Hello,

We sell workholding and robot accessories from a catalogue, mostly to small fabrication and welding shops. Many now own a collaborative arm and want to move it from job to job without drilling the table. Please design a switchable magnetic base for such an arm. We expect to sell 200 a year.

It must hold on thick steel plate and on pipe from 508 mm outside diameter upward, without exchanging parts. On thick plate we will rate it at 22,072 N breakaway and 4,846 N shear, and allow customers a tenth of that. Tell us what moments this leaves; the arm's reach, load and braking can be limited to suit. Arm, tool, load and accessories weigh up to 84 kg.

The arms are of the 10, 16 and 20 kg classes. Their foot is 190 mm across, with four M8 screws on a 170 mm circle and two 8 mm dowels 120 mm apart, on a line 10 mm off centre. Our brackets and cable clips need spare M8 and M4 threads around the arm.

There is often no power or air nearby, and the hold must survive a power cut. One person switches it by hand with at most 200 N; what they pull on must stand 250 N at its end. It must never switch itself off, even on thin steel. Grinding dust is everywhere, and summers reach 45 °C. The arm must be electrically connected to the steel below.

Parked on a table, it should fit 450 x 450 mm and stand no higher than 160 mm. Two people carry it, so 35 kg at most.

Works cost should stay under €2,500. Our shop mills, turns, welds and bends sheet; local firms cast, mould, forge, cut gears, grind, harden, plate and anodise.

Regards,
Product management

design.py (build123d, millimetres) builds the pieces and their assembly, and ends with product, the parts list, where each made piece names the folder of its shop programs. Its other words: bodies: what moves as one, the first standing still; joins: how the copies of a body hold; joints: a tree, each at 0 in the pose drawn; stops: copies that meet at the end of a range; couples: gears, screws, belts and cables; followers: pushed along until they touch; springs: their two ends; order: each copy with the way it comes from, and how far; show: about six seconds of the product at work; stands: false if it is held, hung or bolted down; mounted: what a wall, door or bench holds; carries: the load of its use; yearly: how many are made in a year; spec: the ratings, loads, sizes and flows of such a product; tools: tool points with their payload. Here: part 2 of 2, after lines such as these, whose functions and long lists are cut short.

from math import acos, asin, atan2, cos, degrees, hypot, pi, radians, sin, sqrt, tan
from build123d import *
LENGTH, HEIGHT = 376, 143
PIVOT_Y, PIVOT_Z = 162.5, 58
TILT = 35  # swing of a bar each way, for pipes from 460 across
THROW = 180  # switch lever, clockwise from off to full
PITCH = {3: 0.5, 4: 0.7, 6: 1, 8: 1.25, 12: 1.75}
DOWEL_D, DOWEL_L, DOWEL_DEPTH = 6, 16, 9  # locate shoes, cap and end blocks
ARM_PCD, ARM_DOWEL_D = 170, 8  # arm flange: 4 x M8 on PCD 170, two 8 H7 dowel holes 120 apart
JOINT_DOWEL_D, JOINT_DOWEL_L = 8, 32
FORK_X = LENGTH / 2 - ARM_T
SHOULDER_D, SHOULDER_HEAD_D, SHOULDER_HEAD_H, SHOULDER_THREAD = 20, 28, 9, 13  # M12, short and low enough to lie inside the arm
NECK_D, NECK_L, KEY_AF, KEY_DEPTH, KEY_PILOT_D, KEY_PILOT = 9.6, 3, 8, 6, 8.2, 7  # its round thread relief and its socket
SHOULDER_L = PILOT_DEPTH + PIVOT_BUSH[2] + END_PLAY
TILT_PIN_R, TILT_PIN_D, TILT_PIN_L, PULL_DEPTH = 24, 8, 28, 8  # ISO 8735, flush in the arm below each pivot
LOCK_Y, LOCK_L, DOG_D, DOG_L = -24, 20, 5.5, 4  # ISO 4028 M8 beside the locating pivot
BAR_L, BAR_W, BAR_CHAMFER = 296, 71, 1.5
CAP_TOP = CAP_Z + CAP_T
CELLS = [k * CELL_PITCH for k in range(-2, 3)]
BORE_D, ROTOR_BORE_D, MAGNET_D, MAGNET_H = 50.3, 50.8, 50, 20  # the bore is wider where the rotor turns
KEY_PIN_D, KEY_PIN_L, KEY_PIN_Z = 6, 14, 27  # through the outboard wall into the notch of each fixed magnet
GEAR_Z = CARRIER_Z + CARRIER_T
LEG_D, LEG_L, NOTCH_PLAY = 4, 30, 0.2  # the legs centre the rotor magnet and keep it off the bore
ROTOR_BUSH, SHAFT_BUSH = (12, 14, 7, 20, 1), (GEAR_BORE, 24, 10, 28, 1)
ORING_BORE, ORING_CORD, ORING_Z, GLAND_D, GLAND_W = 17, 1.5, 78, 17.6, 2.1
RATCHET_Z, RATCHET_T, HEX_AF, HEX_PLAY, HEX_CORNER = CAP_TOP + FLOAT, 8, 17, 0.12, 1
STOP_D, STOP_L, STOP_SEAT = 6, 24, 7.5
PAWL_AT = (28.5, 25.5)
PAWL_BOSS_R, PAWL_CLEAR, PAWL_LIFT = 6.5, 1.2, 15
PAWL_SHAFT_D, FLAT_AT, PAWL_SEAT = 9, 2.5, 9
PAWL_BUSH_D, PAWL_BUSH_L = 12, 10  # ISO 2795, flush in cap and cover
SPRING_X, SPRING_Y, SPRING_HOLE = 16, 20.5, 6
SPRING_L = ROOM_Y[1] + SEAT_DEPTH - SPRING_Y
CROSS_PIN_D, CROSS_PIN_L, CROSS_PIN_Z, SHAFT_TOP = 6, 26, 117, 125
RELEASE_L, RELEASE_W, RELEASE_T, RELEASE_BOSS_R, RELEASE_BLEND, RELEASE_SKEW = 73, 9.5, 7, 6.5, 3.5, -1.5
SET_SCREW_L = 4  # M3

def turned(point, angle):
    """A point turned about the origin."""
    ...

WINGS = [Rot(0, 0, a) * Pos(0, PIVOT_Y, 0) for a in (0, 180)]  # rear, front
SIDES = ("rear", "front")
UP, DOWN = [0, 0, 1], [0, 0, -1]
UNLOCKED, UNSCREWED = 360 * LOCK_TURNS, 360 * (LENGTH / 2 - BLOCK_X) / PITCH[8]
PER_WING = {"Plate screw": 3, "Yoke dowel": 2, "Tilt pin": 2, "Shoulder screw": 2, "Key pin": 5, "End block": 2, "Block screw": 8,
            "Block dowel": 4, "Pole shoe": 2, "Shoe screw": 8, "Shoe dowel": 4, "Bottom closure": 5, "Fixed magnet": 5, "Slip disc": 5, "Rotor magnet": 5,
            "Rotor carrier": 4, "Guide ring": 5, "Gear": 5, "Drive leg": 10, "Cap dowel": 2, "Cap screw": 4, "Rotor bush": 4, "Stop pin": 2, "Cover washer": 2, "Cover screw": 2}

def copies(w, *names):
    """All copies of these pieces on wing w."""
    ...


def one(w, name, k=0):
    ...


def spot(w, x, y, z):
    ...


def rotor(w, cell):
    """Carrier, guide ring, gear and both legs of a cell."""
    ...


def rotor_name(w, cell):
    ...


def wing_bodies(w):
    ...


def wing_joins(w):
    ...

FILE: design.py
def wing_joints(w):
    side = SIDES[w]
    hinge = {"type": "hinge", "on": f"{side} bar", "axis": DOWN}
    return [{"name": f"{side} pivot", "type": "hinge", "on": "frame", "moves": f"{side} bar", "at": spot(w, 0, 0, PIVOT_Z), "axis": [2 * w - 1, 0, 0],
             "range": [-TILT, TILT], "after": {f"{side} lock": UNLOCKED}, "holds_by": [one(w, "Lock screw"), one(w, "End block")]},  # unlocked, it hangs level and seats itself on plate or pipe
            {"name": f"{side} lock", "type": "screw", "on": "frame", "moves": f"{side} lock", "at": spot(w, FORK_X, LOCK_Y, PIVOT_Z), "axis": [1 - 2 * w, 0, 0],
             "pitch": PITCH[8], "range": [0, UNSCREWED], "comes_out": True},
            {**hinge, "name": f"{side} switch", "moves": f"{side} switch", "at": spot(w, 0, 0, CAP_TOP), "range": [0, THROW], "holds_by": copies(w, "Pawl", "Ratchet wheel")},  # the magnets draw it back toward off
            *[{**hinge, "name": rotor_name(w, cell), "moves": rotor_name(w, cell), "at": spot(w, x, 0, GEAR_Z)} for cell, x in enumerate(CELLS) if x],
            {**hinge, "name": f"{side} pawl", "moves": f"{side} pawl", "at": spot(w, *PAWL_AT, CAP_TOP), "range": [0, PAWL_LIFT]}]


def wing_stops(w):
    side = SIDES[w]
    return [*[{"joint": f"{side} pivot", "at": a, "between": [one(w, "End block"), one(w, "Tilt pin")]} for a in (-TILT, TILT)],
            {"joint": f"{side} lock", "at": 0, "between": [one(w, "Lock screw"), one(w, "End block")]},
            *[{"joint": f"{side} switch", "at": a, "between": [one(w, "Ratchet wheel"), one(w, "Stop pin", k)]} for k, a in enumerate((0, THROW))],
            {"joint": f"{side} pawl", "at": PAWL_LIFT, "between": copies(w, "Pawl", "Ratchet cover")}]


def put(names, way, travel):
    return {"put": names, "from": way, "travel": travel}


def wing_order(w):
    side, sign = SIDES[w], 1 - 2 * w
    outboard, ends = [0, sign, 0], [[sign, 0, 0], [-sign, 0, 0]]

    def at_ends(name, travel):
        half = PER_WING[name] // 2
        return [put(copies(w, name)[k * half:(k + 1) * half], way, travel) for k, way in enumerate(ends)]

    magnets = [put([one(w, name, cell)], UP, 60) for cell in range(len(CELLS)) for name in ("Fixed magnet", "Slip disc", "Rotor magnet")]  # each pair shorts itself before the next goes in
    rotors = []
    for cell in (2, 1, 3, 0, 4):
        carrier, ring, gear, *legs = rotor(w, cell)
        rotors += [{"group": f"{side} cell {cell + 1}", "steps": [{"put": [carrier]}, put([ring], DOWN, 10), put(legs, UP, 40), put([gear], UP, 70)]}, put([f"@{side} cell {cell + 1}"], UP, 50)]
    bar = [{"put": copies(w, "Magnet housing")},
           put(copies(w, "Shoe dowel", "Bottom closure"), DOWN, 20), put(copies(w, "Pole shoe"), DOWN, 20), put(copies(w, "Shoe screw"), DOWN, 30),
           put(copies(w, "Key pin"), outboard, 20), *magnets, *rotors, put(copies(w, "Shaft seal"), UP, 55), put(copies(w, "Cap dowel"), UP, 20),
           {"group": f"{side} cap", "steps": [{"put": copies(w, "Cap")}, put(copies(w, "Rotor bush", "Shaft bush"), DOWN, 30), put(copies(w, "Lower pawl bush", "Stop pin"), UP, 20)]},
           put([f"@{side} cap"], UP, 75), put(copies(w, "Cap screw"), UP, 45), put(copies(w, "Ratchet wheel"), UP, 50),
           {"group": f"{side} sprung pawl", "steps": [{"put": copies(w, "Pawl")}, put(copies(w, "Pawl spring"), outboard, 20)]},
           {"group": f"{side} ratchet", "steps": [{"put": copies(w, "Ratchet cover")}, put(copies(w, "Cover bush", "Upper pawl bush"), UP, 20), put([f"@{side} sprung pawl"], DOWN, 20),
                                                  put(copies(w, "Pawl shaft"), DOWN, 35), put(copies(w, "Release lever"), UP, 20), put(copies(w, "Set screw"), [sign * v for v in turned((0, 1), RELEASE_SKEW)] + [0], 15)]},
           put([f"@{side} ratchet"], UP, 60), put(copies(w, "Cover washer"), UP, 20), put(copies(w, "Cover screw"), UP, 45),
           put(copies(w, "Main lever"), UP, 30), put(copies(w, "Cross pin"), outboard, 40),
           *at_ends("Block dowel", 20), *at_ends("End block", 20), *at_ends("Block screw", 35)]
    yoke = [{"put": copies(w, "Yoke")}, put(copies(w, "Pivot bush"), ends[0], 30), put(copies(w, "Floating bush"), ends[1], 30), put(copies(w, "Yoke dowel"), UP, 40)]
    wing = [{"group": f"{side} magnet bar", "steps": bar}, {"group": f"{side} yoke", "steps": yoke}, {"put": [f"@{side} magnet bar"]}, put([f"@{side} yoke"], UP, 110),
            *at_ends("Shoulder screw", 45), *at_ends("Tilt pin", 35), put(copies(w, "Lock screw"), ends[0], 35)]
    return [{"group": f"{side} wing", "steps": wing}]


def made(name, material, finish, **more):
    return {name: {"folder": name.lower().replace(" ", "_"), "material": material, "finish": finish, **more}}


def thread(male, d, start, end):
    return {"male": male, "d": d, "pitch": PITCH[d], "from": [0, 0, start], "to": [0, 0, end]}


def disc_magnet(more, grams):
    return {"bought": f"NdFeB N42 disc magnet {MAGNET_D} x {MAGNET_H}, magnetised across its diameter, nickel plated{more}", "finish": "nickel", "grams": grams}


ALLOY, BLACK, BRIGHT = "aluminium 6061-T6", "#1f1c1a anodised", "stainless steel"
W = range(len(WINGS))
BREAKAWAY, SHEAR = 22072, 4846  # N on thick steel; a tenth of it is allowed in use
PAYLOAD_KG = 84  # arm, tool, load and accessories together; the flange takes arms of the 10, 16 and 20 kg classes
PAYLOAD = 825  # N, its weight
TIP_ACROSS, TIP_ALONG = BREAKAWAY / 10 * PIVOT_Y, BREAKAWAY / 10 * BAR_L / 2  # N mm allowed in use, braking included: 359 N m about X, 327 about Y
TWIST = SHEAR / 10 * PIVOT_Y  # N mm allowed about Z: 79 N m; the arm's reach, load and braking are set to stay under all three
SWITCH_TORQUE = 20  # N m on thin steel, an estimate
HAND = 250  # N at the end of a main lever

# No drives, boards or cables: hands work the levers, and the magnets need no supply.
# The lock screws have a locking patch, and are turned only to change between fixed and pivoting use.
# All other screws go in with thread locker, which also seals the cap's tapped holes: plate screws at 20 N m, shoulder screws at 50.
# Cells, gears and pivots run in PTFE grease.
# On thin steel the magnets throw a main lever back: hold it before its pawl is lifted.
# The cap lies on a film of flange sealant
product = {
    "name": "Switchable magnetic base for a collaborative arm",
    "yearly": 200,
    "pieces": {
        **made("Mounting plate", ALLOY, BLACK),
        **made("Yoke", ALLOY, "#0c0c0e anodised", threads=[{"male": False, "d": 8, "pitch": PITCH[8], "from": [LENGTH / 2, LOCK_Y, 0], "to": [FORK_X, LOCK_Y, 0]}]),
        **made("Pivot bush", "phosphor bronze", "bronze"),
        **made("Floating bush", "phosphor bronze", "bronze"),
        **made("Shoulder screw", "alloy steel 42CrMo4", "nickel", threads=[thread(True, 12, -SHOULDER_L - NECK_L, -SHOULDER_L - SHOULDER_THREAD)]),  # as sold, 30 HRC
        **made("End block", "aluminium 7075-T6", "#77797c anodised"),
        **made("Magnet housing", "mild steel S235", "nickel"),
        **made("Pole shoe", "mild steel S235", "nickel"),
        **made("Bottom closure", "stainless steel 304", BRIGHT),
        **made("Slip disc", "PTFE", "white plastic"),
        **made("Rotor carrier", "stainless steel 303", BRIGHT),
        **made("Lever shaft", "stainless steel 303", BRIGHT),
        **made("Guide ring", "phosphor bronze", "bronze"),
        **made("Gear", "case-hardening steel 16MnCr5", "blackened steel"),
        **made("Cap", ALLOY, "#a3a318 paint"),
        **made("Shaft bush", "phosphor bronze", "bronze"),
        **made("Ratchet wheel", "tool steel O1", "blackened steel"),
        **made("Pawl", "alloy steel 42CrMo4", "blackened steel"),  # as sold, its hook induction hardened
        **made("Pawl shaft", "stainless steel 303", BRIGHT),
        **made("Pawl spring", "spring steel", "steel"),
        **made("Ratchet cover", ALLOY, BLACK),
        **made("Cover bush", "phosphor bronze", "bronze"),
        **made("Release lever", "aluminium 7075-T6", BLACK),
        **made("Main lever", ALLOY, BLACK),
        "Fixed magnet": disc_magnet(", one rim notch at north", 289),  # both kinds are notched to order by the magnet maker
        "Rotor magnet": disc_magnet(", two rim notches shifted toward north", 286),
        "Rotor bush": {"bought": "wrapped flanged plain bush ISO 3547 {} x {} x {}, flange {} x {}, bronze backed".format(*ROTOR_BUSH), "material": "phosphor bronze", "finish": "bronze"},
        **{f"{which} pawl bush": {"bought": f"oiled sintered bronze plain bush ISO 2795 {PAWL_SHAFT_D} x {PAWL_BUSH_D} x {PAWL_BUSH_L}", "material": "sintered bronze", "finish": "bronze"}
           for which in ("Lower", "Upper")},
        "Lock screw": {"bought": f"dog point socket set screw ISO 4028 M8 x {LOCK_L}, with locking patch", "material": "alloy steel 42CrMo4", "finish": "blackened steel",
                       "threads": [thread(True, 8, 0, DOG_L - LOCK_L)]},
        "Plate screw": {"bought": "ISO4762 M8x30", "material": "alloy steel 42CrMo4", "finish": "zinc steel"},  # class 12.9, zinc flake
        "Cap screw": {"bought": "ISO4762 M8x25", "finish": BRIGHT},
        "Shoe screw": {"bought": "ISO4762 M6x16"},
        "Block screw": {"bought": "ISO4762 M6x20", "finish": BRIGHT},
        "Cover screw": {"bought": "ISO4762 M6x30", "finish": BRIGHT},
        "Cover washer": {"bought": "ISO7089 M6", "finish": "brass"},
        "Set screw": {"bought": f"ISO4026 M3x{SET_SCREW_L}", "finish": "blackened steel"},
        "Yoke dowel": {"bought": f"ISO2338 {JOINT_DOWEL_D}x{JOINT_DOWEL_L}", "finish": "blackened steel"},
        **{name: {"bought": f"ISO2338 {DOWEL_D}x{DOWEL_L}"} for name in ("Block dowel", "Shoe dowel", "Cap dowel")},
        "Key pin": {"bought": f"ISO2338 {KEY_PIN_D}x{KEY_PIN_L}"},
        "Tilt pin": {"bought": f"hardened dowel pin with pulling thread ISO 8735 {TILT_PIN_D} x {TILT_PIN_L}", "material": "bearing steel 100Cr6", "finish": "blackened steel"},
        "Drive leg": {"bought": f"ISO2338 {LEG_D}x{LEG_L}", "material": "stainless steel 303", "finish": BRIGHT},  # not magnetic
        "Stop pin": {"bought": f"hardened dowel pin ISO 8734 {STOP_D} x {STOP_L}", "material": "bearing steel 100Cr6", "finish": "steel"},
        "Cross pin": {"bought": f"ISO2338 {CROSS_PIN_D}x{CROSS_PIN_L}", "finish": "blackened steel"},
        "Shaft seal": {"bought": f"ORING {ORING_BORE}x{ORING_CORD}", "material": "rubber NBR"},
    },
    "bodies": {"frame": ["Mounting plate-1"], **wing_bodies(0), **wing_bodies(1)},
    "joins": [join for w in W for join in wing_joins(w)],
    "joints": [joint for w in W for joint in wing_joints(w)],
    "stops": [stop for w in W for stop in wing_stops(w)],
    "couples": [{"follows": rotor_name(w, cell), "drive": rotor_name(w, driver), "ratio": -1, "between": [one(w, "Gear", cell), one(w, "Gear", driver)]}
                for w in W for cell, driver in ((1, 2), (3, 2), (0, 1), (4, 3))],
    "followers": [{"joint": f"{SIDES[w]} pawl", "between": copies(w, "Pawl", "Ratchet wheel"), "toward": -1} for w in W],
    "springs": [{"copy": one(w, "Pawl spring"), "from": [f"{SIDES[w]} pawl", spot(w, SPRING_X, SPRING_Y, RATCHET_Z + RATCHET_T / 2)],
                 "to": [f"{SIDES[w]} bar", spot(w, SPRING_X, SPRING_Y + SPRING_L, RATCHET_Z + RATCHET_T / 2)]} for w in W],
    "order": [*wing_order(0), *wing_order(1), {"put": ["@rear wing"]}, put(["@front wing"], UP, 40), put(["Mounting plate-1"], UP, 40),
              put([copy for w in W for copy in copies(w, "Plate screw")], UP, 45)],
    "show": [{"move": {"rear lock": UNLOCKED, "front lock": UNLOCKED}, "seconds": 0.5},
             {"move": {"rear pivot": 30, "front pivot": 30}, "seconds": 1},
             {"move": {"rear pivot": 0, "front pivot": 0}, "seconds": 0.8},
             {"move": {"rear lock": 0, "front lock": 0}, "seconds": 0.5},
             {"move": {"rear switch": THROW, "front switch": THROW}, "seconds": 1.7},
             {"move": {"rear pawl": PAWL_LIFT, "front pawl": PAWL_LIFT}, "seconds": 0.5},
             {"move": {"rear switch": 0, "front switch": 0}, "seconds": 1.2},
             {"move": {"rear pawl": 0, "front pawl": 0}, "seconds": 0.3}],
    "tools": [{"on": "Mounting plate-1", "at": [0, 0, HEIGHT], "payload_kg": PAYLOAD_KG}],
    "stands": False, "mounted": [copy for w in W for copy in copies(w, "Pole shoe")],  # it stands on its shoes, and its own magnets clamp it to plate or pipe
    "carries": [{"on": ["Mounting plate-1"], "newtons": PAYLOAD}],
    "spec": {"size": [LENGTH, 2 * PIVOT_Y + BAR_W, HEIGHT], "grams": 30220, "mates": [["Mounting plate-1", f"PCD {ARM_PCD}"]],
             "loads": [{"on": "Mounting plate-1", "newtons": BREAKAWAY, "way": UP}, *[{"on": "Mounting plate-1", "newtons": SHEAR, "way": way} for way in ([0, 1, 0], [1, 0, 0])],
                       *[{"on": "Mounting plate-1", "newtons": PAYLOAD, "way": DOWN, "at": [round(x / PAYLOAD), round(y / PAYLOAD), HEIGHT]} for x, y in ((0, TIP_ACROSS), (TIP_ALONG, 0))],  # the arm reaching out
                       {"on": "Mounting plate-1", "newtons": round(TWIST / (LENGTH / 2)), "way": [0, 1, 0], "at": [LENGTH / 2, 0, HEIGHT]},  # and braking its swing
                       *[{"joint": f"{side} switch", **load} for side in SIDES for load in ({"newton_metres": SWITCH_TORQUE}, {"newtons": HAND})]],
             "work": [{"drive": f"{side} switch", "by": "hand", "out": rotor_name(w, 0), "travel": THROW, "newtons": 1000 * SWITCH_TORQUE / len(CELLS)} for w, side in enumerate(SIDES)]},
}
